Our university robotics group studies walking, balance and two-armed handling. We need a full-size electric humanoid robot for our own experiments, and expect to build about one a year. It walks on flat laboratory floors, goes through ordinary doors and works without a cable. It must sense the force under each foot, its own attitude and obstacles ahead, and show simple signs on its face.

Fingered hands will come later. Until then each wrist carries a dummy of a hand's weight, which must also hold a 16 mm bar lying across both hands.

During tests two overhead ropes, one on each side of the head, follow the robot and catch it if it falls. A stop control must cut power to every drive while computer, sensors and control logic stay alive.

This is a premium research machine. Cost matters less than performance, but students must be able to reach, remove and remake any broken piece.

| Need | Target or limit |
|---|---|
| Driven axes | 28 |
| Standing height | 1,300 to 1,600 mm |
| Width, arms hanging | at most 700 mm |
| Mass with batteries | at most 75 kg |
| Bent-knee walking | full weight on one leg, knee at 50° |
| Leg folding | knee at least 110°, hip at least 70° forward |
| Hip and knee swing speed, unloaded | at least 120°/s |
| Carried load | 2 kg on the bar, shared by both arms |
| Reach, shoulder axis to bar | at least 500 mm |
| Dummy hand | 0.5 to 0.7 kg each |
| Rope points | 2.6 kN upward on each |
| Highest nominal supply | 48 V |

# The design

**1. What one bent leg must hold**

I size the legs at the 75 kg limit, which is 736 N. With a 265 mm thigh, a 250 mm shin and the knee at 50°, hip and ankle are 467 mm apart. The knee then lies 265 × 250 × sin 50° / 467 = 109 mm off the load line, so it holds 736 × 0.109 = 80 N m. With the legs alternating, the root mean square is about 80/√2 = 57 N m.

Hip roll carries the rest of the robot. That is a 43 kg body 82 mm away and a 16 kg free leg 164 mm away: 9.81 × (43 × 0.082 + 16 × 0.164) = 60 N m.

**2. Where the 28 axes go**

- Each leg gets six, so that the foot can be placed and turned freely: three at the hip, one at the knee and two at the ankle.
- Each arm gets six, and waist and neck get two each.
- The three hip axes meet in one point, and so do the two ankle axes. Stacking them one below the other would be simpler to build, but it lengthens the leg and complicates the control.

**3. Belts in the legs, because the arms hang beside them**

The leg motor is a 40 mm, 48 V servo giving 0.27 N m rated and 0.9 N m peak. Through a 100:1 strain wave reducer at 70% efficiency it would peak at 63 N m, too little for the knee. It is also 82 mm long with its encoder. Set outside the hip plate, it would reach 246 mm from the robot's middle, while the hanging wrist begins at 188 mm.

So the motor lies between the thigh plates, and a belt outside them adds 72:20. Hip roll, hip pitch, knee and waist pitch then give 67 N m rated and 157 N m peak, limited by the size 25 reducer. Unloaded speed is 9,000 / 360 = 25 rpm, or 150°/s.

The ankles need less while the load stays near the middle of the foot, so they take size 20 reducers and 48:20 belts, for 40 and 82 N m. Hip yaw has a short reducer, 22 mm long instead of 42, which brings the leg up under the pelvis. Waist yaw is driven directly and gives 19 and 63 N m.

**4. Leg joints held on both sides, except hip yaw**

A reducer's crossed roller bearing could carry the link alone, but the plates would then twist about one side. Opposite each belt-driven reducer except hip yaw's, a trunnion therefore runs in a 30 × 42 × 7 bearing.

The thigh's inside width follows from its contents: reducer 42, hip cross 80, trunnion collar 2, together 124 mm. Side plates of 12 and 8 mm, a front plate and a rib form the frame. The 12 mm plates carry the drives. The crosses take two joints' loads in a small block, so they are 7075-T6; most other structural pieces are 6061-T6.

Hardened 8 mm pins stop hip pitch and knee if they fold without power.

**5. A foot that measures**

A six-axis sensor for 2 kN and 100 N m sits between ankle and sole. The 130 × 215 mm sole reaches 120 mm ahead of the ankle. Full weight at the toe would ask 88 N m of an ankle that peaks at 82. The controller must keep the load within 111 mm, and within 40 N m / 736 N = 54 mm in a long hold.

**6. Arms built from cartridges**

A housed motor like the leg's, in line with a size 14 reducer, would be 114 mm across the elbow. A frameless motor in its own housing, with reducer and end cap, is 64 mm. Each arm joint is therefore one cartridge, which slides into a tube or a barrel and can be changed whole.

At full reach, the shoulder holds 5.9 N m from 1 kg at 0.60 m, about 3 from the dummy hand and an estimated 12 from the arm. That is 21 N m against 24 rated, from size 17. Twists and elbow use size 14, rated 7.8 N m and peaking at 28. The wrist uses size 11.

The shoulder roll axes are 450 mm apart, so that the wrists pass outside the hip pulleys, which reach 184 mm from the middle. The elbow axis lies 15 mm ahead of the tubes, so that the arm can fold.

**7. A dummy hand that is also a hook**

A flange, three plates, two spacers and a hook are drawn onto the wrist by four M4 × 80 screws. Together they weigh about 0.58 kg. The hook's jaw slopes at 40°, and the bar's own weight keeps it in the crook. A clamp would hold better, but would tie the two arms together if one of them erred.

**8. An open torso hung from its ropes**

A closed shell would hide the batteries and boards. Instead, an 8 mm floor and deck are joined by 20 mm slotted profiles. The upper posts stand 120 mm out, which puts the rope lugs outside the 192 mm wide helmet. A lug's eye has about 14 × 10 mm of metal across the pull: 2,600 / 140 = 19 MPa.

**9. Power, signals and stopping**

- Two 24 V, 8 Ah packs in series feed legs and waist; a third feeds the arms and, through two converters, the computer and the 12 V line.
- Fourteen bought drivers are chained on EtherCAT. Twelve joint boards in the arms and three sensor boards, one in the head and one in each foot, use CAN.
- The stop button drops two contactors and the neck servos. A separate 12 V line keeps the logic alive.
- At hips, shoulders and elbows, the supply cables run outside in loose loops through clips and bushes, where they can be seen and replaced.
- An inertial unit and a laser range finder sit on the pelvis. Four LED matrices form the face.

**Making one robot**

- Plates, crosses, barrels and forks are milled. One set doesn't repay casting patterns. Plates are kept flat, with edge holes drilled in a jig.
- Tubes, motor housings, shafts, trunnions and sleeves are turned.
- Posts and rails are sawn from stock profile. Thin panels are laser-cut, and the waist cover is also bent.
- Leg covers, helmet and shoulder caps are printed in resin and painted, since their curves carry little load.
- Reducers, motors, bearings, belts, leg drivers, sensors, batteries and computer are bought.

**Assembly and service**

1. Screw each leg reducer to the link that it drives, while those screws can be reached.
2. Press trunnions into their links, and cheek bearings into their plates.
3. Fit sleeve, input shaft, motor and pulleys to each carrier plate. Slide the plate onto its reducer, lay on the belt, draw it tight and lock the motor.
4. Build both legs and hang them under the lower pelvis plate. Close the pelvis.
5. Add waist, floor, batteries, boards and deck.
6. Build each arm aside, plug its leads into the bare boards before the tubes close, and slide it onto the spine.
7. Fit rails, back plate and head. Lay the cables, test the stop circuit and load the controller's limits before anything moves under power. Home the joints and screw on any covers left off for access.

For service, the leg covers come off with four screws each. The chest battery slides out under the raised right arm.

**Check against the brief**

- Axes: met, 28 of 28.
- Height: met, 1,450 mm, within 1,300 to 1,600.
- Width: met, about 600 mm over the shoulder caps, against 700.
- Doors: missed. The robot fits through, but its ceiling ropes don't, and the wheeled frame that would carry them has yet to be worked out.
- Work without a cable: provided, with 3 × 24 × 8 = 576 Wh in the packs; running time is to be tested.
- Mass: to be weighed. The budget is 68 kg, against the limit of 75.
- Bent-knee walking: torque met at knee and hip roll, with 80 N m at the knee against a 157 peak and 57 root mean square against 67 rated. The ankles hold only while the load stays within 111 mm of their axis, or 54 mm continuously. Balance and motor heat are to be tested.
- Folding: met, knee 124° and hip 82°, against 110° and 70°.
- Speed: met, with hip pitch, hip roll and knee limited to 140°/s of the 150°/s that they reach unloaded, against 120°/s asked. Little torque remains near that speed.
- Carried load: met for short holds, missed as a continuous hold in the worst pose. The upper arm's twist then needs an estimated 7.9 N m against 7.8 rated, and waist pitch 69 against 67. Both are far below their peaks. In a long hold the controller must take the root mean square of each joint's torque over the last minute, and lower the arms before it passes the joint's rating. If the buyer needs a continuous hold, the twist needs a size 17 cartridge, and waist pitch a larger reducer and motor. If one arm has to take the whole 2 kg, its shoulder and elbow also pass their ratings, the shoulder with about 27 N m against 24.
- Reach: met, 265 + 206 + 125 = 596 mm, against 500.
- Dummy hand: met, 0.58 kg, within 0.5 to 0.7.
- Rope points: to be tested. The eye's 19 MPa is far below the 240 MPa or so at which 6061-T6 yields, but rail, screws and posts need a proof pull at 2.6 kN.
- Supply: open. The two packs in series are sold as 24 V each, but their sixteen iron phosphate cells at 3.2 V make 51.2 V nominal, and 58.4 V on charge. Unless the buyer's 48 V means the trade label, one of the two must have seven cells instead of eight, which makes 48 V, and the charger must match.
- Stop with live logic: provided; to be tested.
- Foot force, attitude, obstacles and face signs: provided; to be tested.
- Access and remaking: partly met. The links are screwed together and no made piece needs a mould or die of its own, but bonded bearings and sleeves are hard to take apart. They must be set in a weaker retaining compound that a puller can break, once a test shows that it holds and that the puller grips in the 2 mm behind a cheek bearing.
- Cost: not costed.

Four hazards stay open. There are no brakes, so an unpowered robot sinks into its ropes; how far, and whether its folding legs can trap anyone, must be worked out before release. No ceiling rope passes a door, and without ropes the robot could fall on someone, so they must hang from a wheeled frame that goes through with it. The frame must fit the doorway and still not tip when the robot falls sideways; until that is proved, the robot walks only under ceiling ropes. The bar only lies in the hooks, so both arms must move together. If one errs or power fails, the load can drop on someone's feet, so people must keep well clear of the loaded bar, and wear safety shoes when they hang something on it. Loose tethers from the bar to both wrists must be added to catch it. The helmet turns between the rope lugs, and would strike them at full pan and tilt. The controller therefore allows 60° of pan only while the head is within 5° of level, and 20° at any other tilt. Those limits must be proved by hand before the neck is powered.

The model below still lacks the wheeled frame, the bar's tethers and the weaker compound, though none of them alters a piece in it. Next:

1. Design the wheeled frame for both ropes' pull, a doorway's width and a sideways fall. Walks through doors wait for it; whether the release may go first must be asked of the buyer.
2. Try the weaker compound on a spare bearing. That can follow the release, but must precede assembly.
3. Ask the buyer how long the load must be held and which voltage counts. The release waits for both answers, since they may change drives or packs.
4. Work out how far the unpowered robot sinks, and whether its legs can trap anyone. The release waits for this too.
5. Add the bar's tethers before the hooks carry a load.

design.py (build123d, millimetres) builds the pieces and their assembly, and ends with product, the parts list, where each made piece names the folder of its shop programs. Its other words: bodies: what moves as one, the first standing still; joins: how the copies of a body hold; joints: a tree, each at 0 in the pose drawn; stops: copies that meet at the end of a range; couples: gears, screws, belts and cables; cables: drawn only; order: each copy with the way it comes from, and how far; show: about six seconds of the product at work; yearly: how many are made in a year; spec: the ratings, loads, sizes and flows of such a product; drives: what moves each axis; tools: tool points with their payload; balances: it walks, flies, swims or balances. Part 1 of 6:

FILE: design.py
import math
from bisect import bisect
from collections import defaultdict, namedtuple
from contextlib import contextmanager
from functools import cache
from itertools import accumulate

from build123d import *


# Each piece is drawn about the joint of its link, as it lies in the left half of the upright robot:
# +x is outward, -y is forward.
X, Y, Z = Vector(1, 0, 0), Vector(0, 1, 0), Vector(0, 0, 1)

# ---------------------------------------------------------------- skeleton
HIP_X = 82
THIGH = 265
SHIN = 250
ANKLE_H = 140
WAIST_Y, WAIST_Z = -20, 254  # from the hip axis
SHOULDER_X, SHOULDER_Y, SHOULDER_Z = 225, -25, 231  # from the waist's pitch axis
UPPER_ARM = 265
FOREARM = 206
ELBOW_AHEAD = 15  # the elbow's axis lies ahead of the tubes, so that the arm folds
NECK_Y, NECK_Z = -35, 364

# ---------------------------------------------------------------- pose
CROUCH = 448  # hips above the ankles
ANKLES = {"left": (92, -148), "right": (68, -72)}  # x and y from the hips
ARM_PITCH, ARM_ROLL, ELBOW_BEND = -32, 9, -96
WRIST_BEND = -90 - ARM_PITCH - ELBOW_BEND
HEAD_TILT = 12

# ---------------------------------------------------------------- screws and fits
# Screws are class 12.9, button and countersunk heads 10.9. All that go into metal, set screws too, take medium threadlocker.
PITCH = {2: 0.4, 2.5: 0.45, 3: 0.5, 4: 0.7, 5: 0.8}
CLEARANCE = {2: 2.4, 2.5: 2.9, 3: 3.4, 4: 4.5, 5: 5.5}  # ISO 273 medium
COUNTERBORE = {2: 4.4, 2.5: 5.2, 3: 6.5, 4: 8, 5: 9.5}
CAP_HEAD = {2: (3.8, 1.5), 2.5: (4.5, 2), 3: (5.5, 2.5), 4: (7, 3), 5: (8.5, 4)}  # ISO 4762: head, key
BUTTON_HEAD = {3: (5.7, 1.65, 2), 5: (9.5, 2.75, 3)}  # ISO 7380: head, height, key
COUNTERSUNK_HEAD = {3: (6.72, 2)}  # ISO 10642: head, key
COUNTERSUNK_BY = 0.3  # so far under a round face lies a countersunk head
LEAD_IN = 0.5
PLAY = 0.04  # off a spigot that slides into its bore
PRESS = 0.04  # on a spigot that is pressed in
BEARING_PRESS = 0.012
MINIATURE_PRESS = 0.006  # k5 on the journal of a miniature bearing, which leaves its balls their play
SEAT_PLAY = 0.01  # H7 on a seat that its bearing slides into
BOND_PLAY = 0.03  # between a shaft or seat and a hub or ring that slides on or in with retaining compound
DIAMOND_PLAY = 0.03  # off the head of a diamond pin
PIN_PRESS = 0.02  # off the reamed hole of a dowel
PIN_PLAY = 0.02  # on the reamed hole of a plate that comes off its dowels
PLATE_DOWEL, CHEEK_DOWEL = (6, 24), (4, 12)  # diameter, length
SEAM_DOWEL_D, SEAM_DOWEL_IN = 4, 8  # locates a plate on the edge of the next, and goes so far into it
FACE_DOWEL_L, FACE_DOWEL_OUT = 12, 7  # clocks a reducer's output or a force sensor, and stands so far into it
HOME_PIN, HOME_PIN_OUT = (3, 8), 1.5  # what a proximity switch sees
STOP_PIN = (8, 16)  # hardened, ISO 8734
PLATE = 8
CARRIER = 12  # plates that carry a reducer, its input shaft and its motor
WALL = 3  # helmet and switch box
CLIP_D, CLIP_T, CLIP_REACH = 9.5, 1.2, 11
BUSH_D, BUSH_L = 13, 5  # a motor's lead goes through this bush

Bearing = namedtuple("Bearing", "name bore od width")
INPUT_BEARING = Bearing("688", 8, 16, 5)
TAIL_BEARING = Bearing("685", 5, 11, 5)
FORK_BEARING = Bearing("6802", 15, 24, 5)
CHEEK_BEARING = Bearing("6806", 30, 42, 7)
RACE_DEEP = 0.3  # the balls and their groove are drawn as square rings

# ---------------------------------------------------------------- strain wave reducers, 100 to 1
# Cup gear sets with their crossed roller rings; length: as built, from the input face to the output's.
Gear = namedtuple("Gear", "size od length pcd screw bolts flange out_pcd out_screw count dowel teeth_d ring spigot bearing shaft rated peak grams")
GEAR_25 = Gear(25, 86, 42, 76, 4, 12, 62, 48, 5, 6, 6, 63.5, 10, 68, 12, 8, 67, 157, 1200)
GEAR_25F = GEAR_25._replace(size="25F", length=22, ring=9, bearing=9, rated=47, peak=110, grams=640)  # with a short cup, between pelvis and yoke
GEAR_20 = Gear(20, 72, 38, 64, 4, 6, 52, 40, 4, 6, 4, 50.8, 9, 56, 12, 8, 40, 82, 700)
GEAR_17 = Gear(17, 70, 36, 63, 3, 4, 48, 36, 4, 4, 4, 43.2, 6.5, 48, 11, 6, 24, 54, 520)
GEAR_14 = Gear(14, 62, 32, 56, 3, 4, 42, 30, 3, 4, 4, 35.6, 6, 40, 10, 6, 7.8, 28, 360)
GEAR_11 = Gear(11, 50, 28, 45, 2.5, 4, 32, 24, 3, 4, 0, 28, 5, 32, 9, 6, 5, 11, 190)
GEAR_RATIO, GEAR_EFFICIENCY = 100, 0.7
SPIGOT_H, SPIGOT_SEAT, SPIGOT_GROOVE = 1.5, 2, 5.5  # the ring that centres a reducer on its carrier
PILOT_D, PILOT_H = 16, 2  # the boss that centres a link on the output
DOWEL_INSET = 2  # of the output's dowels from its bolt circle
FLAT = 0.5  # depth of the flat on a shaft
FLUTES, FLUTE_DEEP, FLUTE_LAND = {25: (16, 10), "25F": (16, 10), 20: (24, 5)}, 2.5, 4  # round the bare outer rings, by size: count, diameter

# ---------------------------------------------------------------- belt drives of legs and waist
MOTOR_D, MOTOR_L = 40, 68
MOTOR_BOSS, MOTOR_PCD, MOTOR_SHAFT_L = 15, 30, 24
MOTOR_RATED, MOTOR_PEAK = 0.27, 0.9  # N m
ENCODER_D, ENCODER_L = 32, 14
MOTOR_SUNK, BELT_TAKE_UP = 8, 3
BELT_PITCH, BELT_W, BELT_BACK, BELT_LAND = 3, 9, 0.8, 0.38  # HTD 3M
MOTOR_TEETH, WHEEL_TEETH = 20, {25: 72, "25F": 48, 20: 48}  # by the reducer's size
PULLEY_Z, PULLEY_FLANGE, PULLEY_FACE, PULLEY_HUB_D, PULLEY_HUB_L = 13.5, 1.2, 10.3, 16, 6
PULLEY_L = 2 * PULLEY_FLANGE + PULLEY_FACE + PULLEY_HUB_L
SLEEVE_D, SLEEVE_PLAY, SLEEVE_FLANGE, SLEEVE_BEARING_Z = 22, 0.03, (26, 1), (1, 16.5)  # the outer bearing lies inside the pulley, under the belt
TRUNNION_D, TRUNNION_DEEP, TRUNNION_COLLAR = 20, 8, 2
SWITCH_D, SWITCH_L, SWITCH_R, SWITCH_GAP = 4, 12, 27, 0.5  # proximity switch, its distance from the axis, and its gap, set with a feeler
HOME_HOLE_D = 7  # the hole that the knee's switch sees
HIP_HOME, ANKLE_HOME = 30, 45  # where the home pins stand round their trunnions

# ---------------------------------------------------------------- leg
THIGH_IN, THIGH_OUT = -54, 70  # inner faces of the side plates
THIGH_MID = (THIGH_IN + THIGH_OUT) / 2
THIGH_HALF, THIGH_END_R, THIGH_INNER_R = 38, 45, 42
THIGH_FRONT_Z = (-90, -212)
THIGH_RIB_Z, THIGH_RIB_BACK = -170, 17
FRONT_Y = -30  # middle of the front plates of thigh and shin
SHIN_IN, SHIN_OUT = -40, 50
SHIN_MID = (SHIN_IN + SHIN_OUT) / 2
SHIN_EDGE, SHIN_BACK, SHIN_END_R, SHIN_OUTER_R = -37, 28, 40, 30
SHIN_FRONT_Z = (-56, -180)
SHIN_RIB_Z, SHIN_RIB_BACK = -112, 16
KNEE_R, KNEE_PLATE_Z = 34, (39, -68)
KNEE_BOX_X, KNEE_BOX_Y, KNEE_BOX_WALL, KNEE_BEVEL = (-36, 42), (-50, -2), 4, 8
KNEE_WINDOW = (-27, 13, -38, -10)  # in its top: x, x, y, y
GEAR_FACE_X = THIGH_OUT - GEAR_25.length  # outputs of hip pitch and knee
HIP_CROSS_FRONT, HIP_CROSS_BACK, HIP_CROSS_HALF = -56, 45, 32
ANKLE_CROSS_FRONT, ANKLE_CROSS_BACK, ANKLE_CROSS_HALF = -46, 50, 26
YOKE_HALF, YOKE_Z, YOKE_T, YOKE_TAIL = 33, 84, 10, 52
YOKE_FRONT_TOP, YOKE_TIE_HOLES = 100, [(-26, 11), (26, 11), (0, -YOKE_TAIL)]
YOKE_WAIST, YOKE_WAIST_Y = 28, (32, 44)  # the top plate narrows where the hip pitch's reducer rolls up to it
YOKE_FRONT, YOKE_BACK = HIP_CROSS_FRONT - TRUNNION_COLLAR, HIP_CROSS_BACK + GEAR_25.length
ANKLE_FRONT, ANKLE_BACK = ANKLE_CROSS_FRONT - TRUNNION_COLLAR, ANKLE_CROSS_BACK + GEAR_20.length
MOTOR_LOBE = 26  # a carrier's radius round its motor
HIP_YAW_ANGLE, HIP_ROLL_ANGLE, HIP_PITCH_ANGLE, KNEE_ANGLE, ANKLE_ROLL_ANGLE = 19, 7, 2, 4, 48  # where the motors lie round their axes
FLAG_Y, FLAG_D, FLAG_L, HIP_FLAG_L = 50, 5, 45, 30  # pins that the yaws' proximity switches see
HIP_PITCH_RANGE, KNEE_RANGE = (-82, 42), (-2, 124)
HIP_STOP_R, HIP_STOP_ANGLE, HIP_STOP_OUT, HIP_STOP_GROOVE, HIP_OVERRUN = 34, 135, 6.5, (8.4, 5), 1  # a pin in the cross runs in a groove in the thigh
KNEE_STOP_AT = (23.6, -206.8)  # a pin in the thigh meets the shin's edge at 126 degrees
SOLE_W, SOLE_TOE, SOLE_HEEL, SOLE_T, PAD_T = 130, -120, 95, 6, 3
INSTEP_W, INSTEP_TOE, INSTEP_HEEL, INSTEP_T = 96, -108, 70, 10
FORCE_D, FORCE_H, FORCE_PCD = 76, 40, 50  # six-axis force sensor
SOLE_Z = -ANKLE_H + PAD_T + SOLE_T  # top faces
INSTEP_Z = SOLE_Z + INSTEP_T
ANKLE_BASE_Z = INSTEP_Z + FORCE_H + YOKE_T
INFRARED_X, INFRARED_Y, INFRARED_H = 57, (-100, 78), 20
DRIVER_W, DRIVER_H, DRIVER_T, DRIVER_HOLES, DRIVER_STEP = 36, 48, 22, 28, 39
THIGH_DRIVER_Z, SHIN_DRIVER_Z, SHIN_BUSH = -156, -132, (-5, -80)  # they leave room for the plugs, and for bends of three diameters behind them
DRIVER_SOCKETS = {"supply -": (1, -12, 11), "supply +": (1, 12, 11), "EtherCAT in": (1, 0, 5.5), "EtherCAT out": (1, 0, 16.5),
                  "motor": (-1, 0, 11), "input -": (-1, -12, 11), "input +": (-1, 12, 11)}  # end, x, z
PLUGS = {"supply": ("Supply plug", 9, 14), "EtherCAT": ("EtherCAT plug", 9, 6), "motor": ("Motor plug", 12, 14), "input": ("Switch plug", 6, 6)}  # width, height
PLUG_IN, PLUG_OUT, PLUG_KEY = 4, 12, 1.5  # so far a plug goes in and stands out; its two bevels
Cover = namedtuple("Cover", "inner outer top bottom front top_bevel bottom_bevel lips screws")  # lips: where its top and bottom walls end
THIGH_COVER = Cover(THIGH_IN - PLATE, THIGH_OUT + CARRIER, -103, -220, -66, (8, 12), (8, 12), (-56, -56), (-126, -182))
SHIN_COVER = Cover(SHIN_IN - CARRIER, SHIN_OUT + PLATE, -58, -186, -66, (22, 22), (22, 18), (-43, -55), (-92, -150))
COVER_WALL, COVER_PAD, COVER_BACK, COVER_SCREW_Y = 2.5, 0.5, -27, -32
WINDOW_W, WINDOW_H, WINDOW_T, WINDOW_PROUD = 38, 80, 2, 1

# ---------------------------------------------------------------- pelvis and waist
PELVIS_Z = YOKE_Z + GEAR_25F.length  # underside of the lower plate
PILLAR_D, PILLAR_H = 10, 24
PELVIS_TOP_Z = PELVIS_Z + CARRIER + PILLAR_H  # underside of the upper plate
PELVIS_R = 56
PILLARS = [(127, -18), (116, 35), (37, 22), (92, -62)]
RANGER_Y, RANGER_W, RANGER_BODY, RANGER_D, RANGER_HEAD = -96, 50, 23, 40, 32
IMU_Y = 34
WAIST_RIGHT, WAIST_LEFT = -40, 48  # inner faces of the waist yoke
WAIST_SUNK, WAIST_BOSS_D = 6, 84  # the yaw's reducer stands in a well in the upper plate
WAIST_BASE_Z = PELVIS_TOP_Z + PLATE - WAIST_SUNK + GEAR_20.length - WAIST_Z
WAIST_BLOCK_HALF = 33
WAIST_HORN_R, WAIST_STOPS = 6, ((-26, 32), (24, -12))  # the block's horns land on the base at this y and this pitch

# ---------------------------------------------------------------- torso, from the waist's pitch axis
TORSO_HALF, TORSO_FRONT, TORSO_BACK = 131, -105, 55
FLOOR_Z, DECK_Z, RAIL_Z = 56, 174, 322  # undersides
PROFILE, PROFILE_SLOT, PROFILE_CORE, SLOT_DEPTH = 20, 6.2, 4.2, 6.1  # 20 x 20 profile, slot 6
POST_Y = (TORSO_FRONT + PROFILE / 2, TORSO_BACK - PROFILE / 2)
LOWER_POST_X, UPPER_POST_X = 95, 120
LUG_L, LUG_T, LUG_H, LUG_EYE, LUG_Y = 34, 10, 42, 14, -25
LUG_FOOT_L, LUG_FOOT_T, LUG_SCREW_Y = 60, 7, 22
CORNER_L, CORNER_T, CORNER_WEB, CORNER_HOLE = 28, 4.5, 2.5, 18  # the bracket between rail and rear post
SLOT_LIP, SLOT_NUT_L = 1.8, 10
PANEL_IN, PANEL_Z, SHEET = 33, (16, 81), 1.9
PANEL_HOLES = [(PANEL_IN + 20, 30), (TORSO_HALF - 20, 30)]  # for cable ties
BACK_T, BACK_TOP, BACK_HALF = 3.04, 290, 110
SPINE_T, SPINE_HALF, SPINE_TOP = 24, 42, 272
GUSSET_W, GUSSET_H, GUSSET_T = 42, 38, 4
PACK_W, PACK_L, PACK_H, PACK_SCREWS = 56, 150, 100, (36, 90)
PACK_X, PACK_Y, CHEST_PACK_Y = 102.5, -20, 5
BAND_T, BAND_BEND, BAND_Y = 1.9, 2.5, (-99.5, -44)  # the black cover round the waist: its sheet, inside radius, front and ends
BAND_HEM = [(36, -42, 10), (56, -60, 6), (104, -60, 4), (125, -PACK_H + FLOOR_Z, 4)]  # its lower edge, from the middle outward
CONVERTER_T, CONVERTER_W, CONVERTER_H, CONVERTER_Y = 22, 70, 90, -65
CONTACTOR_X, CONTACTOR_Y, CONTACTOR_D, CONTACTOR_H, CONTACTOR_EARS = 108, -44, 36, 48, 46
COMPUTER_W, COMPUTER_H, COMPUTER_T, COMPUTER_Z = 190, 120, 58, 222
BACK_DRIVER_X, BACK_DRIVER_Z, BACK_CABLE_AT = -20, 94, (26, 147)
COMPUTER_SOCKETS = {"EtherCAT": 45, "inertial unit": -25, "range finder": -50}  # underneath, at this x
COMPUTER_SIDE_SOCKETS = {"left leg": (1, 180), "right leg": (-1, 180), "supply": (1, 202), "CAN": (1, 224), "loudspeaker": (1, 246)}  # side, z
BOX_X, BOX_Z, BOX_DEEP, BOX_CABLE_AT = (58, 110), (66, 156), 44, (76, 132)  # the switch box on the back
BOX_FITTINGS = {"Stop button": (84, 88, 16), "Main switch": (72, 118, 10), "Reset button": (96, 118, 12),
                "Charging socket": (72, 141, 16), "Remote stop socket": (96, 141, 12)}  # x, z, neck
BREAKER_L = 21
SPEAKER_Y = -78

# ---------------------------------------------------------------- arm cartridges
Core = namedtuple("Core", "gear stator stack air rotor_bore tie rated peak grams")
CORE_17 = Core(GEAR_17, 50, 14, 35, 26, 60, 0.42, 1.2, (112, 49))
CORE_14 = Core(GEAR_14, 50, 8, 35, 26, 50, 0.25, 0.7, (83, 33))
CORE_11 = Core(GEAR_11, 40, 8, 25.5, 17, 45, 0.1, 0.28, (55, 15))
CORE_WALL, STACK_Z, WINDING, AIR_GAP, STATOR_RIM = 8, 13, 4, 0.6, 1.6
CAP_T, CAP_SPIGOT = 5, 1.5
RED_RING = 7  # so much of the motor housing stands out of a tube
SLEEVE_SCREW_Z, LEAD_D, LEAD_R, STACK_R = 17, 5.2, 17.5, 20
SLEEVE_SCREW_ANGLES = (60, 120, 180, 240, 300)
STACK_SPACERS = (20, 6)
MAGNET_D, MAGNET_BORE, MAGNET_H = 12, 7, 3
READER_D, READER_H = 21.5, 4
LEAD_GROOVE, LEAD_GROOVE_W, LEAD_GROOVE_DEEP = (11, 19), 4, 2.5  # in the smallest end cap, from this radius to that
WASHER_D, WASHER_BORE, WASHER_T, WASHER_ROOM, WASHER_FREE = 10.8, 9, 0.15, 0.6, 0.9  # the wave washer behind the tail bearing, which slides

# ---------------------------------------------------------------- arm
TUBE_D, SHOULDER_TUBE_D = 68, 80
PLUG_SPIGOT, PLUG_COLLAR, PLUG_FLOOR, PLUG_PCD, PLUG_HOLE_D = 10, 2, 5, 44, 14
FLANGE_SPIGOT, FLANGE_COLLAR, FLANGE_PCD = 20, 8, 50
TUBE_HOLE_D, TUBE_HOLE_Z, TUBE_BUSH_L = 18, 45, 6  # for the trunk's plug, from the end of the motor housing
TUBE_LAND = (1.5, 3)  # height and width of the ring in a tube that stops the cartridge
VENT_W, VENT_L, VENT_Z = 3.5, 24, range(39, 64, 6)  # slots across the forearm's front, over its joint boards
ELBOW_CLOCK = 30  # the elbow's cartridge is turned so that its lead meets the tube
CHEEK_T, CHEEK_SUNK, FORK_BASE_T = 6, 3.2, 8
Fork = namedtuple("Fork", "core r foot foot_from foot_to gap half offset next")
SHOULDER_FORK = Fork(CORE_17, 38, 48, -26, 26, 40, 24, 0, GEAR_14)
ELBOW_FORK = Fork(CORE_14, 34, 42, -10, 41, 36, 21, ELBOW_AHEAD, GEAR_14)
WRIST_FORK = Fork(CORE_11, 29, 36, -22, 22, 31, 22, 0, None)
SADDLE_HALF, SADDLE_FLARE, SADDLE_ANGLE = 21, 14, 68  # the elbow's foot is a narrow saddle on a round barrel: its hollow's radius and place
ELBOW_DISC = 1.5  # its cheeks are discs that stand so far out of their tabs
CAP_ROWS = [(-40.5, -53, 53, -84, 57, 2.6, 5), (-14, -56, 56, -84, 60, 2.6, 5), (14, -55, 55, -84, 58, 2.8, 5), (42, -52, 52, -84, 52, 3, 5),
            (62, -46, 46, -84, 45, 3, 5), (80, -37, 37, -84, 40, 3, 5)]
CAP_RIM = [(-56, -36), (-14, -42), (24, -34), (54, -15), (69, 11), (67, 31), (59, 45), (54, 64)]  # seen from the front
CAP_DROOP, CAP_SWEEP, CAP_BOSS_D = 8, 6, 9  # degrees by which the rim falls, and reaches out, toward the back
CAP_WALL = 2.5

# ---------------------------------------------------------------- end effector, from the wrist's axis: it points along -z, and +y is its underside
# A flange, a stack of ballast plates and a hook for the bar.
TOOL_FLANGE_D, TOOL_FLANGE_T = 56, 20
TOOL_W, TOOL_TOP, TOOL_BOTTOM, TOOL_ARCH, TOOL_PLATE_T, TOOL_PLATES = 60, -33, 28, 62, 8, 3  # the top is an arch of this radius
TOOL_SPACER_D, TOOL_SPACER_T = 48, 12
TOOL_PCD, TOOL_SCREW_L, HOOK_SUNK = 36, 80, 4.5
HOOK_W, HOOK_TOP, HOOK_T, HOOK_JAW_W, HOOK_JAW_T = 48, -24, 10, 36, 5
HOOK_SLOPE, HOOK_FLANK = 40, 18  # the jaw rises at this angle, and runs on so far past the bar

# ---------------------------------------------------------------- neck and head, from the tilt axis
SERVO_W, SERVO_L, SERVO_H, SERVO_NOSE, SERVO_HOLE_X, SERVO_HOLE_Y = 35.6, 50.6, 35.5, 12, 14, (-8, 34)
HORN_D, HORN_H, HORN_PCD = 22, 3, 16
NECK_T, NECK_PLATE_T = 6, 7
NECK_PLATE_TOP = SPINE_TOP + NECK_PLATE_T
HEAD_PLATE_Z, HEAD_PLATE_T, HEAD_PLATE_HALF, HEAD_PLATE_BACK, FACE_Y = 24, 6, 66, 46, -58
MATRIX, MATRIX_T = 48, 10
MATRICES = [(-33, 98), (33, 98), (-24.5, 44), (24.5, 44)]
HELMET_ROWS = [(-60, -46, 46, -90, 34, 2.5, -30), (-40, -63, 63, -100, 64, 2.5, -22), (-4, -81, 81, -107, 95, 2.5, -14),
               (42, -92, 92, -111, 112, 2.4, -9), (100, -96, 96, -110, 117, 2.3, -6), (177, -95, 95, -107, 113, 2.3, -6)]
HELMET_DOME, HELMET_SEAM, HELMET_SCREW_Y = 72, 4, (-10, 18)
HELMET_RIM = [(-130, -57), (-56, -57), (130, 6)]  # chin to nape
# The visor's edge lies on a cone, so that it is square to the shell all round: the cone's tip, and its outline on a plane ahead of the face.
VISOR_TIP, VISOR_PLANE = (0, 40, 111), -100
VISOR = [(33, -33, 16), (68, 27, 150), (130, 92, 12), (186, 95, 0), (182, 129, 0), (128, 131, 20), (70, 153, 150), (0, 163, 300)]
VISOR_GAP, VISOR_PROUD = 1, 1  # the gap on that plane; it is filled with glue
VISOR_BORDER = [(39, -43, 20), (70, -2, 150), (112, 42, 120), (160, 102, 0)]  # a sunk band from temple to chin, as deep as the chin's seam
TEMPLE_X, TEMPLE_Y, TEMPLE_Z, TEMPLE_T, TEMPLE_BACK = 95, -38, 111, 8.5, -25  # the pads under the visor's two screws, and the lugs behind them
INSERT_D, INSERT_L = 4.6, 5.7
CHIN_SEAM, JAW_RECESS = 0.8, (-74, -44, 7)  # width and depth; y, z and diameter, on the left

# ---------------------------------------------------------------- circuit boards
BOARD_T = 1.6
JOINT_BOARD_D = 56
SENSOR_BOARD, SENSOR_BOARD_HOLES, FOOT_BOARD_Y, HEAD_BOARD_Y = (60, 42), (52, 34), -82, 16
POWER_BOARD, POWER_BOARD_HOLES, POWER_BOARD_Y = (160, 74), (150, 64), -66
MAIN_FUSE_AT = (60, -8)  # on either side
SPACER_D, BOARD_SPACER, HEAD_SPACER = 6, 12, 5
JOINT_SOCKETS = {"motor": (LEAD_R + 4, 0), "in": (-5, 18), "out": (-5, -18)}
STACK_LINKS = {"Stack header": (-11.8, 4.6), "Stack socket": (-11.8, -4.6)}  # underneath; back to back, each board's header enters the other's socket
STACK_PINS, STACK_PITCH, STACK_PIN, HEADER_H, SOCKET_H = (2, 4), 2, (0.5, 3.5), 1.5, 4.4  # rows and pins; a pin's side and length
SENSOR_SOCKETS = {"bus": (0, -15), "force": (-9, 17), "servos": (11, 16), "ports": [(u, v) for u in (26, -26) for v in (-6, 6)]}
POWER_SOCKETS = {"48 V": (71, 6), "left leg": (57, 29), "right leg": (31, 29), "waist": (5, 29), "24 V": (-74, 6),
                 "left arm": (-19, 29), "right arm": (-38, 29), "12 V": (-58, 31),
                 "stop": (59, -32), "charger": (42, -30), "left contactor": (75, -16), "right contactor": (-75, -17), "computer": (-26, -32), "head": (-46, -30)}

# ---------------------------------------------------------------- what the hooks carry
BAR_D, BAR_L, BAR_SHIFT, BAR_Y = 16, 610, 10, 25  # it lies so far to the left, and under the wrists' axis
CAN_D, CAN_L, BAG_X, BAG_DROP = 56, 116, -10, 118
BAG_TRAVEL = 201.4  # the bar slips so far before the bag meets a hook


# ================================================================ drawing helpers
def on(origin, z=Z, x=None):
    """A place with its z, and if given its x, along these directions."""
    return Plane(origin, x_dir=x, z_dir=z).location


def polar(radius, angle):
    return radius * math.cos(math.radians(angle)), radius * math.sin(math.radians(angle))


def circle_of(pcd, count, start=0, z=0):
    return [(*polar(pcd / 2, start + 360 * k / count), z) for k in range(count)]


def corners_of(size):
    return [(u * size[0] / 2, v * size[1] / 2) for u in (-1, 1) for v in (-1, 1)]


def outline(*discs):
    """The face inside a band laid anticlockwise round discs (u, v, r); a negative r is a hollow, 0 a corner."""
    runs = []
    for (u0, v0, r0), (u1, v1, r1) in zip(discs, discs[1:] + discs[:1]):
        heading = math.atan2(v1 - v0, u1 - u0) + math.asin((r0 - r1) / math.hypot(u1 - u0, v1 - v0))
        out = Vector(math.sin(heading), -math.cos(heading))
        runs.append((Vector(u0, v0) + out * r0, Vector(u1, v1) + out * r1, Vector(math.cos(heading), math.sin(heading))))
    edges = []
    for (start, end, heading), (after, _, _) in zip(runs, runs[1:] + runs[:1]):
        edges.append(Edge.make_line(start, end))
        if (after - end).length > 1e-6:
            edges.append(Edge.make_tangent_arc(end, heading, after))
    return Face(Wire(edges))


def rounded_polygon(*corners):
    """The face inside anticlockwise corners (u, v, r), each rounded to its r."""
    discs = []
    for before, here, after in zip(corners[-1:] + corners[:-1], corners, corners[1:] + corners[:1]):
        tip = Vector(*here[:2])
        a, b = (Vector(*before[:2]) - tip).normalized(), (Vector(*after[:2]) - tip).normalized()
        centre = tip + (a + b).normalized() * (here[2] / math.sin(math.radians(a.get_angle(b)) / 2))
        discs.append((centre.X, centre.Y, math.copysign(here[2], b.cross(a).Z)))
    return outline(*discs)


def rectangle(u0, u1, v0, v1, r=0):
    (u0, u1), (v0, v1) = sorted((u0, u1)), sorted((v0, v1))
    return rounded_polygon((u0, v0, r), (u1, v0, r), (u1, v1, r), (u0, v1, r))


def oblong(u0, v0, u1, v1, width):
    return outline((u0, v0, width / 2), (u1, v1, width / 2))


def disc(u, v, d):
    return Face(Wire.make_circle(d / 2, Plane((u, v, 0))))


def hexagon(across_flats):
    return rounded_polygon(*[(*polar(across_flats / math.sqrt(3), 60 * k), 0) for k in range(6)])


def both_sides(half):
    """Corners or discs of the +u half, from below upward, followed by their mirror images."""
    return [*half, *[(-u, v, r) for u, v, r in half[::-1] if u]]


def pad(sketch, axis, start, end, at=Location(), mode=Mode.ADD):
    """Extrudes a sketch along "x" (drawn in y, z), "y" (drawn in x, z) or "z" (drawn in x, y), from start to end."""
    plane, way = {"x": (Plane.YZ.offset(start), X), "y": (Plane.XZ.offset(-start), Y), "z": (Plane.XY.offset(start), Z)}[axis]
    way = (at * Pos(way)).position - at.position
    extrude((at * plane.location) * sketch, amount=end - start, dir=way, mode=mode)


def pocket(sketch, axis, start, end, at=Location()):
    pad(sketch, axis, start, end, at, Mode.SUBTRACT)


def holes(places, d, depth, lead=0):
    """Holes from each place down its z, with a lead-in chamfer if given."""
    with Locations(*places):
        Cylinder(d / 2, depth, align=(Align.CENTER, Align.CENTER, Align.MAX), mode=Mode.SUBTRACT)
        if lead:
            Cone(d / 2, d / 2 + lead, lead, align=(Align.CENTER, Align.CENTER, Align.MAX), mode=Mode.SUBTRACT)


def chamfered(*profile):
    """A turned profile (r, z), where a third number chamfers that corner."""
    points = []
    for before, here, after in zip(profile[-1:] + profile[:-1], profile, profile[1:] + profile[:1]):
        tip = Vector(*here[:2])
        ends = [tip + (Vector(*other[:2]) - tip).normalized() * here[2] for other in (before, after)] if len(here) > 2 else [tip]
        points += [(round(p.X, 4), round(p.Y, 4)) for p in ends]
    return points


def turn(profile, mode=Mode.ADD):
    revolve(Face(Wire.make_polygon([(r, 0, z) for r, z in profile])), Axis.Z, mode=mode)


def ring(inner_d, outer_d, z0, z1, mode=Mode.ADD):
    turn([(inner_d / 2, z0), (outer_d / 2, z0), (outer_d / 2, z1), (inner_d / 2, z1)], mode)


def other_hand(part):
    """The piece for the right limb."""
    with BuildPart() as twin:
        add(part)
        mirror(about=Plane.XZ, mode=Mode.REPLACE)
    return twin.part


def countersink_d(d):
    return COUNTERSUNK_HEAD[d][0] + 2 * COUNTERSUNK_BY


class Screws:
    """A row of equal screws with their holes. points lie on the outer face, out leads away from it, grip is what the heads clamp."""

    def __init__(self, d, length, grip, out, points, sunk=0, head="cap", places=None):
        self.d, self.length, self.grip, self.sunk, self.head = d, length, grip, sunk, head
        self.places = places or [on(point, out) for point in points]

    def moved(self, at):
        return Screws(self.d, self.length, self.grip, None, None, self.sunk, self.head, [at * place for place in self.places])

    def only(self, *which):
        return Screws(self.d, self.length, self.grip, None, None, self.sunk, self.head, [self.places[k] for k in which])

    def below(self, depth):
        return [place * Pos(0, 0, -depth) for place in self.places]

    def clear(self):
        """Cuts the clearance holes, with their counterbores or countersinks."""
        if self.head == "countersunk":
            holes(self.places, CLEARANCE[self.d], self.sunk + self.grip + LEAD_IN, (countersink_d(self.d) - CLEARANCE[self.d]) / 2)
            return
        holes(self.places, CLEARANCE[self.d], self.sunk + self.grip)
        if self.sunk:
            holes(self.places, COUNTERBORE[self.d], self.sunk)

    def tap(self, depth=None):
        """Cuts the tapped holes, which go on past the tips."""
        holes(self.below(self.sunk + self.grip), self.d, depth or math.ceil(self.length - self.grip + 3 * PITCH[self.d] + 0.5))

    def threads(self, depth):
        """The tapped holes of a bought part."""
        ends = zip(self.below(self.sunk + self.grip), self.below(self.sunk + self.grip + depth))
        return [{"male": False, "d": self.d, "pitch": PITCH[self.d], "from": listed(a.position), "to": listed(b.position)} for a, b in ends]


class Dowels:
    """Pins that are pressed into one piece and stand so far proud of it. points lie at their free ends, and out leads on from there.
    The last few may be diamond pins, which are relieved along their x."""

    def __init__(self, size, proud, out, points, places=None, diamonds=0):
        (self.d, self.length), self.proud, self.places = size, proud, places or [on(point, out) for point in points]
        self.diamonds = diamonds

    def moved(self, at):
        return Dowels((self.d, self.length), self.proud, None, None, [at * place for place in self.places], self.diamonds)

    def below(self, depth):
        return [place * Pos(0, 0, -depth) for place in self.places]

    def clear(self, beyond=0):
        """The holes of the piece that slides onto them."""
        holes(self.below(-beyond), self.d + PIN_PLAY, self.proud + beyond)

    def seat(self, through=0):
        """Reamed through a plate, or past the pins' ends down to the drill's point."""
        d = self.d - PIN_PRESS
        holes(self.below(self.proud), d, through or self.length - self.proud + 1)
        if not through:
            with Locations(*self.below(self.length + 1)):
                Cone(0, d / 2, 0.3 * d, align=(Align.CENTER, Align.CENTER, Align.MAX), mode=Mode.SUBTRACT)


def seam_dowels(plate, out, points):
    """Through a plate into the edge of the next; points lie on the plate's outer face."""
    return Dowels((SEAM_DOWEL_D, plate + SEAM_DOWEL_IN), plate, out, points)


def face_pins(size, proud, radius, *angles, diamonds=0):
    """Pins that stand on z = 0, round the z axis."""
    return Dowels(size, proud, None, None, [Rot(0, 0, angle) * Pos(radius, 0, proud) for angle in angles], diamonds)


def listed(vector):
    return [round(v, 5) for v in vector]


def radial(length, wall, radius, z):
    """Countersunk screws round a sleeve; their cones leave the joint no play."""
    places = [on((*polar(radius, angle), z), Vector(*polar(1, angle))) for angle in SLEEVE_SCREW_ANGLES]
    return Screws(3, length, wall - COUNTERSUNK_BY, None, None, COUNTERSUNK_BY, "countersunk", places)


# ---------------------------------------------------------------- lofted shells
def section(x, y0, y1, z0, z1, n, mid):
    """The outline across X at x: y0 to y1 wide at height mid, z0 to z1 high. n: 2 is an ellipse, 6 nearly square."""
    y, half, edges = (y0 + y1) / 2, (y1 - y0) / 2, []
    for high in (z1 - mid, z0 - mid):
        turns = [k * math.pi / 400 for k in range(401)]
        rise = [abs(math.sin(t)) ** (2 / n) if 0 < k < 400 else 0 for k, t in enumerate(turns)]
        fine = [Vector(x, y + half * math.copysign(abs(math.cos(t)) ** (2 / n), math.cos(t)), mid + high * r) for t, r in zip(turns, rise)]
        run = [0, *accumulate((b - a).length for a, b in zip(fine, fine[1:]))]
        spots = [(bisect(run, s := run[-1] * k / 12) - 1, s) for k in range(1, 12)]
        points = [fine[0], *(fine[i] + (fine[i + 1] - fine[i]) * ((s - run[i]) / (run[i + 1] - run[i])) for i, s in spots), fine[-1]]
        ways = [Vector(0, 0, way * high).normalized() * (run[-1] / 12) for way in (1, -1)]
        edges.append(Edge.make_spline(points, ways, parameters=list(range(13)), scale=False))
    return Wire(edges)


def domed(row, depth):
    """Rows that close the last one over depth."""
    x, y0, y1, z0, z1, n, mid = row
    y = (y0 + y1) / 2
    return [(x - depth * (1 - math.sqrt(1 - f * f)), y + (y0 - y) * f, y + (y1 - y) * f, mid + (z0 - mid) * f, mid + (z1 - mid) * f, n, mid)
            for f in (1, 0.99, 0.97, 0.93, 0.87, 0.8, 0.7, 0.6, 0.5, 0.4, 0.3, 0.2, 0.12)]


def even(rows, count=22):
    """Rows at even steps, on curves through the given ones that never overshoot them."""
    steps = [math.hypot(b[0] - a[0], max(abs(v - u) for u, v in zip(a[1:5], b[1:5]))) for a, b in zip(rows, rows[1:])]
    rates = [[(v - u) / h for u, v in zip(a, b)] for a, b, h in zip(rows, rows[1:], steps)]
    slopes = [rates[0], *([2 * p * q / (p + q) if p * q > 0 else 0 for p, q in zip(a, b)] for a, b in zip(rates, rates[1:])), rates[-1]]
    out = []
    for i in range(count):
        s, k = i * sum(steps) / (count - 1), 0
        while k < len(steps) - 1 and s > steps[k]:
            s, k = s - steps[k], k + 1
        t, h = s / steps[k], steps[k]
        out.append([(1 + 2 * t) * (1 - t) ** 2 * a + t * (1 - t) ** 2 * h * p + t * t * (3 - 2 * t) * b + t * t * (t - 1) * h * q
                    for a, b, p, q in zip(rows[k], rows[k + 1], slopes[k], slopes[k + 1])])
    return out


def body(rows, wall=0.0, dome=0, at=Plane.XY):
    """A smooth solid along X through rows (x, y0, y1, z0, z1, n, mid). With wall: the room inside, which runs past the open ends."""
    rows = [(*r[:6], r[6] if len(r) > 6 else (r[3] + r[4]) / 2) for r in rows]
    if wall:
        near = [(rows[max(k - 1, 0)], rows[min(k + 1, len(rows) - 1)]) for k in range(len(rows))]
        rows = [(r[0], *(r[i] + wall * math.hypot(1, (b[i] - a[i]) / (b[0] - a[0])) * (1 if i % 2 else -1) for i in range(1, 5)), *r[5:])
                for r, (a, b) in zip(rows, near)]
        rows[0] = (rows[0][0] - 0.5, *rows[0][1:])
        rows[-1] = (rows[-1][0] + (-wall if dome else 0.5), *rows[-1][1:])
    if dome:
        rows = rows[:-1] + domed(rows[-1], dome - wall)
    return Solid.make_loft([at * section(*r) for r in even(rows)])


# ================================================================ standard parts
def make_cap_screw(d, length):
    """ISO 4762."""
    head, key = CAP_HEAD[d]
    with BuildPart() as screw:
        turn(chamfered((0, -length), (d / 2, -length, 0.12 * d), (d / 2, 0), (head / 2, 0), (head / 2, d, 0.1 * d), (0, d)))
        pocket(hexagon(key), "z", 0.45 * d, d)
    return screw.part


def make_button_screw(d, length):
    """ISO 7380."""
    head, height, key = BUTTON_HEAD[d]
    with BuildPart() as screw:
        turn(chamfered((0, -length), (d / 2, -length, 0.12 * d), (d / 2, 0), (head / 2, 0), (head / 2, 0.15 * height),
                       (0.456 * head, 0.4 * height), (0.22 * head, height), (0, height)))
        pocket(hexagon(key), "z", 0.4 * height, height)
    return screw.part


def make_countersunk_screw(d, length):
    """ISO 10642; its head's top lies on z = 0."""
    head, key = COUNTERSUNK_HEAD[d]
    with BuildPart() as screw:
        turn(chamfered((0, -length), (d / 2, -length, 0.1 * d), (d / 2, (d - head) / 2), (head / 2, 0), (0, 0)))
        pocket(hexagon(key), "z", -0.4 * d, 0)
    return screw.part


def make_set_screw():
    """ISO 4026 M4 x 4."""
    with BuildPart() as screw:
        turn(chamfered((0, -4), (2, -4, 0.48), (2, 0), (0, 0)))
        pocket(hexagon(2), "z", -1.5, 0)
    return screw.part


def make_dowel(d, length):
    """ISO 2338, or ISO 8734 if hardened."""
    with BuildPart() as pin:
        turn(chamfered((0, 0), (d / 2, 0, d / 10), (d / 2, length, d / 10), (0, length)))
    return pin.part


def make_diamond_pin(d):
    """Its head bears on two narrow lands, so that it clocks a part that something else centres."""
    land = d / 8
    head = rounded_polygon(*both_sides([(land, -d, 0), (land, -d / 2, 0), (3 * land, 0, 0), (land, d / 2, 0), (land, d, 0)]))
    with BuildPart() as pin:
        add(make_dowel(d, FACE_DOWEL_L))
        pocket(disc(0, 0, 1.5 * d) - (head & disc(0, 0, d - DIAMOND_PLAY)), "z", FACE_DOWEL_L - FACE_DOWEL_OUT, FACE_DOWEL_L)
    return pin.part


def make_spacer(length):
    with BuildPart() as sleeve:
        ring(CLEARANCE[3], SPACER_D, 0, length)
    return sleeve.part


def make_cable_bush(hole, length):
    """Its flange lies on z = 0."""
    bore = hole / 2 - 0.6
    with BuildPart() as bush:
        turn(chamfered((bore, -length), (hole / 2, -length, 0.2), (hole / 2, 0), (hole / 2 + 1, 0), (hole / 2 + 1, 0.8), (bore, 0.8, 0.4)))
    return bush.part


CLIP_SCREW = Screws(3, 8, 2 * CLIP_T, Z, [(0, 0, 2 * CLIP_T)], head="button")
CLIP_EYE = (CLIP_REACH, 0, CLIP_D / 2 + CLIP_T)


def make_cable_clip():
    """Its tab lies on z = 0, and the cables run along y."""
    u, _, v = CLIP_EYE
    with BuildPart() as clip:
        pad(rectangle(-4, u, 0, 2 * CLIP_T), "y", -4, 4)
        pad(disc(u, v, CLIP_D + 2 * CLIP_T), "y", -4, 4)
        pocket(disc(u, v, CLIP_D), "y", -4, 4)
        CLIP_SCREW.clear()
    return clip.part


def journal_r(bearing):
    """A bearing is pressed on one ring only: the large ones slide onto their journals and are bonded."""
    return (bearing.bore + (-BOND_PLAY if bearing.bore > 10 else MINIATURE_PRESS)) / 2


def seat_r(bearing):
    return (bearing.od - BEARING_PRESS) / 2


def race_d(bearing):
    return bearing.bore + 0.325 * (bearing.od - bearing.bore)


def make_inner_ring(bearing):
    with BuildPart() as inner:
        ring(bearing.bore, race_d(bearing), 0, bearing.width)
        pocket(disc(0, 0, bearing.od) - disc(0, 0, race_d(bearing) - 2 * RACE_DEEP), "z", bearing.width / 3, 2 * bearing.width / 3)
    return inner.part


def make_outer_ring(bearing):
    """With its balls and shields."""
    r0, r1, shield = race_d(bearing) / 2 + 0.05, bearing.od / 2, 0.3
    lip = r1 - 0.14 * (bearing.od - bearing.bore)
    with BuildPart() as outer:
        turn(chamfered((r0, shield), (lip, shield), (lip, 0), (r1, 0, 0.2), (r1, bearing.width, 0.2), (lip, bearing.width),
                       (lip, bearing.width - shield), (r0, bearing.width - shield)))
        ring(2 * (r0 - RACE_DEEP), 2 * lip, bearing.width / 3 + 0.05, 2 * bearing.width / 3 - 0.05)
    return outer.part


# ================================================================ strain wave reducer: input face on z = 0, output toward -z
def housing_screws(gear, plate=CARRIER):
    """Through a carrier plate into the circular spline."""
    return Screws(gear.screw, plate + 4, plate - 4.5, Z, circle_of(gear.pcd, gear.bolts, 180 / gear.bolts, plate), sunk=4.5)


def tie_screws(core):
    """Through reducer and motor housing into the end cap."""
    seat = core_length(core) + CAP_T - 0.5 - core.tie
    return Screws(core.gear.screw, core.tie, core_length(core) - seat, -Z, circle_of(core.gear.pcd, core.gear.bolts, 45, seat))


def output_screws(gear, length, grip, sunk=0):
    """Through the driven link into the output; drawn from the output's face."""
    return Screws(gear.out_screw, length, grip, -Z, circle_of(gear.out_pcd, gear.count, 0 if gear.count == 6 else 45, -grip - sunk), sunk)


def output_threads(gear):
    return output_screws(gear, 0, 0).moved(Pos(0, 0, -gear.length))


def output_dowels(gear, *angles):
    """Pressed into the driven link, between the screws; drawn from the output's face. The pilot centres it, so all are diamond pins."""
    return face_pins((gear.dowel, FACE_DOWEL_L), FACE_DOWEL_OUT, gear.out_pcd / 2 - DOWEL_INSET, *angles, diamonds=len(angles))


def neck_r(gear):
    """Of an arm's reducer, inside the heads of its tie screws."""
    return (gear.pcd - COUNTERBORE[gear.screw]) / 2


def core_of(gear):
    return {17: CORE_17, 14: CORE_14, 11: CORE_11}.get(gear.size)


def make_circular_spline(gear):
    r, spigot = (gear.od - PLAY) / 2, (gear.spigot - PLAY) / 2
    with BuildPart() as spline:
        turn(chamfered((gear.teeth_d / 2, -gear.ring), (r, -gear.ring, 0.3), (r, 0, 0.5), (spigot, 0), (spigot, SPIGOT_H, 0.3), (gear.teeth_d / 2, SPIGOT_H)))
        if core_of(gear):
            tie_screws(core_of(gear)).clear()
        else:
            housing_screws(gear).tap(gear.ring)
    return spline.part


def raceway(gear, side):
    """The V that the crossed rollers run in: side 1 in the outer ring, -1 in the inner."""
    r, z, half = gear.flange / 2 + 0.15 * (side + 1), -gear.length + 0.6 * gear.bearing, 0.14 * gear.bearing
    return [(r, z + half), (r + side * half, z), (r, z - half)]


def make_output_bearing_outer_ring(gear):
    nose, bore, room = -gear.length + 1, gear.flange / 2 + 0.3, gear.teeth_d / 2 + 1.5
    r, back, core = (gear.od - PLAY) / 2, -gear.length + gear.bearing + 0.5, core_of(gear)
    if core:
        seat = tie_screws(core).places[0].position.Z
        outside = [(neck_r(gear), nose, 0.5), (neck_r(gear), seat), (r, seat, 0.2)]
    else:
        outside = [(r, nose, 1.5)]
    with BuildPart() as outer:
        turn(chamfered((bore, nose), *outside, (r, -gear.ring, 0.3), (room, -gear.ring), (room, back), (bore, back), *raceway(gear, 1)))
        if core:
            tie_screws(core).clear()
        else:
            count, d = FLUTES[gear.size]
            holes([Pos(*p) for p in circle_of(gear.od + d - 2 * FLUTE_DEEP, count, 180 / count, -gear.ring - FLUTE_LAND)], d, gear.length)
    return outer.part


def make_output_bearing_inner_ring(gear):
    face, back, pilot, step = -gear.length, -gear.length + gear.bearing, (PILOT_D - PLAY) / 2, 360 // gear.count
    with BuildPart() as flange:
        turn(chamfered((0, face - PILOT_H), (pilot, face - PILOT_H, 0.5), (pilot, face), (gear.flange / 2, face, 0.5),
                       *raceway(gear, -1)[::-1], (gear.flange / 2, back), (0, back)))
        output_threads(gear).tap(gear.bearing - 1)
        if gear.dowel:
            output_dowels(gear, *range(30 if gear.count == 6 else 0, 360, step)).moved(Pos(0, 0, face)).clear(1)
    return flange.part


def make_flexspline(gear):
    """The fine teeth are drawn smooth"""
    r, floor, wall = gear.teeth_d / 2 - 0.1, -gear.length + gear.bearing, 0.6
    with BuildPart() as cup:
        turn(chamfered((0, floor), (r / 2, floor), (r / 2, floor + 0.8), (r, floor + 0.8, 1.2), (r, -0.3), (r - wall, -0.3),
                       (r - wall, floor + 0.8 + wall, 0.9), (0, floor + 0.8 + wall)))
    return cup.part


def flat_on(d, z0, z1, side=-1):
    """Cuts a flat on a shaft, on its -x or +x side."""
    pocket(rectangle(side * (d / 2 - FLAT), side * d, -d, d), "z", z0, z1)


def make_wave_generator(gear):
    """The cam in its thin ball bearing, with a D bore: the shaft's flat drives it."""
    r, track, low, bore = gear.teeth_d / 2 - 0.8, 0.41 * gear.teeth_d, -gear.ring, (gear.shaft + BOND_PLAY) / 2
    groove = [(track + 0.9, -0.5), (track + 0.9, -2), (track - 0.9, -2), (track - 0.9, -0.5)]
    with BuildPart() as cam:
        turn([(bore, low - 2), (gear.shaft, low - 2), (gear.shaft, low), (r, low), (r, -0.5), *groove, (bore + 0.4, -0.5), (bore, -0.9)])
        pad(rectangle(-gear.shaft / 2 - 1, -gear.shaft / 2 + FLAT, -gear.shaft / 3, gear.shaft / 3), "z", low - 2, -2.5)
    return cam.part


# ================================================================ belt drive: the carrier plate lies on z = 0, the motor along +x
def pitch_r(teeth):
    return teeth * BELT_PITCH / (2 * math.pi)


@cache
def centres(gear, belt):
    """Distance between the pulleys for a belt of this length."""
    big, small, distance = pitch_r(WHEEL_TEETH[gear.size]), pitch_r(MOTOR_TEETH), belt / 3
    for _ in range(20):
        a = math.asin((big - small) / distance)
        distance = (belt - big * (math.pi + 2 * a) - small * (math.pi - 2 * a)) / (2 * math.cos(a))
    return distance

def make_belt(gear, belt):
    big, small, distance = pitch_r(WHEEL_TEETH[gear.size]), pitch_r(MOTOR_TEETH), centres(gear, belt)
    a = math.asin((big - small) / distance)
    wrap, run = big * (math.pi / 2 + a), distance * math.cos(a)

    def point(s, h):
        """s along the pitch line from the far side of the large pulley, h outside it."""
        if s < wrap:
            return -(big + h) * math.cos(s / big), (big + h) * math.sin(s / big)
        if s < wrap + run:
            return (big + h) * math.sin(a) + (s - wrap) * math.cos(a), (big + h) * math.cos(a) - (s - wrap) * math.sin(a)
        t = (belt / 2 - s) / small
        return distance + (small + h) * math.cos(t), (small + h) * math.sin(t)

    tooth = [(0.45, -1.45), (0.95, -BELT_LAND + 0.05), (BELT_PITCH - 0.95, -BELT_LAND + 0.05), (BELT_PITCH - 0.45, -1.45)]
    half = [point(k * BELT_PITCH + s, h) for k in range(belt // BELT_PITCH // 2) for s, h in tooth]
    with BuildPart() as band:
        pad(oblong_between(big + BELT_BACK, distance, small + BELT_BACK), "z", -BELT_W / 2, BELT_W / 2)
        pocket(Face(Wire.make_polygon([*half, *[(u, -v) for u, v in half[::-1]]])), "z", -BELT_W, BELT_W)
    return band.part


def oblong_between(r0, distance, r1):
    return outline((0, 0, r0), (distance, 0, r1))


SET_SCREW = Screws(4, 4, 0, -X, [(-GEAR_25.shaft / 2 + FLAT - 4, 0, PULLEY_L - PULLEY_HUB_L / 2)])
PULLEY_THREAD = Screws(4, 4, 0, -X, [(-PULLEY_HUB_D / 2, 0, PULLEY_L - PULLEY_HUB_L / 2)])


def make_pulley(teeth):
    """The motor's has flanges. The reducer's has none, so that the belt slides on; it reaches over the bearing sleeve, and its nose bears on the inner ring."""
    tip, step = pitch_r(teeth) - BELT_LAND, 360 / teeth
    groove = [(tip, -1.05), (tip - 1.25, -0.6), (tip - 1.25, 0.6), (tip, 1.05)]
    top = 2 * PULLEY_FLANGE + PULLEY_FACE
    with BuildPart() as pulley:
        pad(Face(Wire.make_polygon([polar(r, k * step + math.degrees(s / tip)) for k in range(teeth) for r, s in groove])), "z", 0, top)
        pad(disc(0, 0, PULLEY_HUB_D), "z", top, PULLEY_L)
        if teeth == MOTOR_TEETH:
            for z in (0, top - PULLEY_FLANGE):
                pad(disc(0, 0, round(2 * tip + 4.6)), "z", z, z + PULLEY_FLANGE)
        else:
            recess, nose = SLEEVE_D / 2 + 1, SLEEVE_END - PULLEY_Z
            turn([(0, 0), (recess, 0), (recess, nose + 1), (SHAFT_R + 1, nose + 1), (SHAFT_R + 1, nose), (0, nose)], Mode.SUBTRACT)
            holes([Pos(*p) for p in circle_of(round(tip + recess - 1), 6, 30, top)], round(0.65 * (tip - recess - 1)), top)  # lightening holes
        holes([Pos(0, 0, PULLEY_L)], GEAR_25.shaft, PULLEY_L)
        PULLEY_THREAD.tap(PULLEY_HUB_D / 2)
    return pulley.part


# The first lies between the belt's runs and the other two behind the pulley, so that a key reaches all three with the belt on.
MOTOR_SCREWS = Screws(3, 10, CARRIER - MOTOR_SUNK, Z, circle_of(MOTOR_PCD, 3, 0, CARRIER - MOTOR_SUNK))


def make_servo_motor():
    """Its face lies on z = 0."""
    r = MOTOR_D / 2
    with BuildPart() as case:
        turn(chamfered((4.1, 2), (MOTOR_BOSS / 2, 2, 0.3), (MOTOR_BOSS / 2, 0), (r, 0, 0.5), (r, -MOTOR_L, 1), (4.1, -MOTOR_L),
                       (4.1, -MOTOR_L + 6), (10.5, -MOTOR_L + 6), (10.5, -10), (4.1, -10)))
        MOTOR_SCREWS.tap(8)
    return case.part


def make_servo_motor_rotor():
    r = GEAR_25.shaft / 2
    with BuildPart() as rotor:
        turn(chamfered((0, -MOTOR_L + 1), (r, -MOTOR_L + 1), (r, -MOTOR_L + 7), (10, -MOTOR_L + 7), (10, -11), (r, -11),
                       (r, MOTOR_SHAFT_L, 0.4), (0, MOTOR_SHAFT_L)))
        flat_on(2 * r, 6, MOTOR_SHAFT_L)
    return rotor.part


def make_servo_motor_encoder():
    """With the socket for the motor's lead."""
    with BuildPart() as encoder:
        turn(chamfered((0, -MOTOR_L), (ENCODER_D / 2, -MOTOR_L), (ENCODER_D / 2, -MOTOR_L - ENCODER_L, 1.5), (0, -MOTOR_L - ENCODER_L)))
        pocket(rectangle(-3, 3, -7, 7), "z", -MOTOR_L - ENCODER_L, -MOTOR_L - ENCODER_L + 4)
    return encoder.part


INPUT_NOSE, INPUT_END, SLEEVE_END = -11, PULLEY_Z + PULLEY_L, SLEEVE_BEARING_Z[1] + INPUT_BEARING.width
JOURNAL_R, SHAFT_R = journal_r(INPUT_BEARING), GEAR_25.shaft / 2
INPUT_SHAFT = chamfered((0, INPUT_NOSE), (SHAFT_R, INPUT_NOSE, 0.4), (SHAFT_R, -0.5), (SHAFT_R + 1, -0.5), (SHAFT_R + 1, SLEEVE_BEARING_Z[0]),
                        (JOURNAL_R, SLEEVE_BEARING_Z[0]), (JOURNAL_R, SLEEVE_END - 0.5),
                        (SHAFT_R - 0.005, SLEEVE_END), (SHAFT_R - 0.005, INPUT_END, 0.4), (0, INPUT_END))


def sleeve_profile():
    seat, r, (flange, flange_t) = (INPUT_BEARING.od + SEAT_PLAY) / 2, (SLEEVE_D - SLEEVE_PLAY) / 2, SLEEVE_FLANGE
    low, high = SLEEVE_BEARING_Z[0] + INPUT_BEARING.width, SLEEVE_BEARING_Z[1]
    return chamfered((seat, 0, LEAD_IN), (r, 0, LEAD_IN), (r, CARRIER), (flange / 2, CARRIER), (flange / 2, CARRIER + flange_t),
                     (r, CARRIER + flange_t), (r, SLEEVE_END, 0.3), (seat, SLEEVE_END, LEAD_IN), (seat, high), (seat - 1, high), (seat - 1, low), (seat, low))


def make_bearing_sleeve():
    """Holds the input shaft's bearings far apart. It slides into its carrier with retaining compound, and the bearings slide in
    against its shoulders, so that nothing squeezes their outer rings."""
    with BuildPart() as sleeve:
        turn(sleeve_profile())
    return sleeve.part


def make_input_shaft():
    with BuildPart() as shaft:
        turn(INPUT_SHAFT)
        flat_on(GEAR_25.shaft, INPUT_NOSE, -2)
        flat_on(GEAR_25.shaft, INPUT_END - PULLEY_HUB_L - 2, INPUT_END)
    return shaft.part


def reducer_seat(gear, at, plate=CARRIER):
    """Cuts the groove that centres a reducer, and its screw holes."""
    pocket(disc(0, 0, gear.spigot) - disc(0, 0, gear.spigot - 2 * SPIGOT_GROOVE), "z", 0, SPIGOT_SEAT, at)
    housing_screws(gear, plate).moved(at).clear()


Drive = namedtuple("Drive", "gear at belt")


def motor_place(drive):
    return drive.at * Pos(centres(drive.gear, drive.belt), 0, MOTOR_SUNK) * Rot(0, 0, 180)


def drive_seat(drive):
    """Cuts a carrier plate for reducer, bearing sleeve and motor; the motor slides in slots to tighten the belt."""
    reducer_seat(drive.gear, drive.at)
    holes([drive.at * Pos(0, 0, CARRIER)], SLEEVE_D, CARRIER, LEAD_IN)
    motor, slide = motor_place(drive), BELT_TAKE_UP / 2
    pocket(oblong(-slide, 0, slide, 0, MOTOR_D + 1), "z", -MOTOR_SUNK, 0, motor)
    pocket(oblong(-slide, 0, slide, 0, MOTOR_BOSS + 0.2), "z", 0, CARRIER - MOTOR_SUNK, motor)
    for place in MOTOR_SCREWS.places:
        u, v, _ = place.position
        pocket(oblong(u - slide, v, u + slide, v, CLEARANCE[3]), "z", 0, CARRIER - MOTOR_SUNK, motor)


TRUNNION = chamfered((7, -TRUNNION_DEEP), ((TRUNNION_D + PRESS) / 2, -TRUNNION_DEEP, 0.5), ((TRUNNION_D + PRESS) / 2, 0), (16.5, 0), (16.5, TRUNNION_COLLAR),
                     (journal_r(CHEEK_BEARING), TRUNNION_COLLAR), (journal_r(CHEEK_BEARING), TRUNNION_COLLAR + PLATE, 0.6),
                     (0, TRUNNION_COLLAR + PLATE), (0, 5), (7, 5))


def make_trunnion():
    with BuildPart() as pin:
        turn(TRUNNION)
    return pin.part


def trunnion_seat(at, depth=TRUNNION_DEEP + 1):
    holes([at], TRUNNION_D, depth, LEAD_IN)


def switch_over_pin(angle):
    return Pos(*polar(SWITCH_R, angle), HOME_PIN_OUT + SWITCH_GAP)


def home_pins(at, *angles):
    return face_pins(HOME_PIN, HOME_PIN_OUT, SWITCH_R, *angles).moved(at)


# Seen from the trunnion's seat. A switch over a pin lies too far from the link's face to see that.
SWITCH_OVER_FACE, HIP_SWITCH, ANKLE_SWITCH = Pos(SWITCH_R, 0, SWITCH_GAP), switch_over_pin(0), switch_over_pin(ANKLE_HOME)


def cheek_seat(at, *switches):
    """Cuts the plate opposite a reducer for its bearing and its proximity switch; at: the trunnion's seat."""
    inside = at * Pos(0, 0, TRUNNION_COLLAR) * Rot(180, 0, 0)
    holes([inside], CHEEK_BEARING.od - BEARING_PRESS, CHEEK_BEARING.width, LEAD_IN)
    holes([inside], CHEEK_BEARING.od - 2.5, PLATE)
    holes([at * switch * Pos(0, 0, SWITCH_L) for switch in switches or [SWITCH_OVER_FACE]], SWITCH_D + 0.1, SWITCH_L)


def make_proximity_switch():
    with BuildPart() as switch:
        turn(chamfered((0, 0), (SWITCH_D / 2, 0, 0.3), (SWITCH_D / 2, SWITCH_L, 0.6), (0, SWITCH_L)))
    return switch.part


DRIVER_SCREWS = Screws(3, 25, DRIVER_T - 3, Z, [(0, v * DRIVER_HOLES / 2, DRIVER_T) for v in (-1, 1)], sunk=3)  # through the case, clear of all sockets


def plug_of(socket):
    """Piece, width and height."""
    return PLUGS[socket.split()[0]]
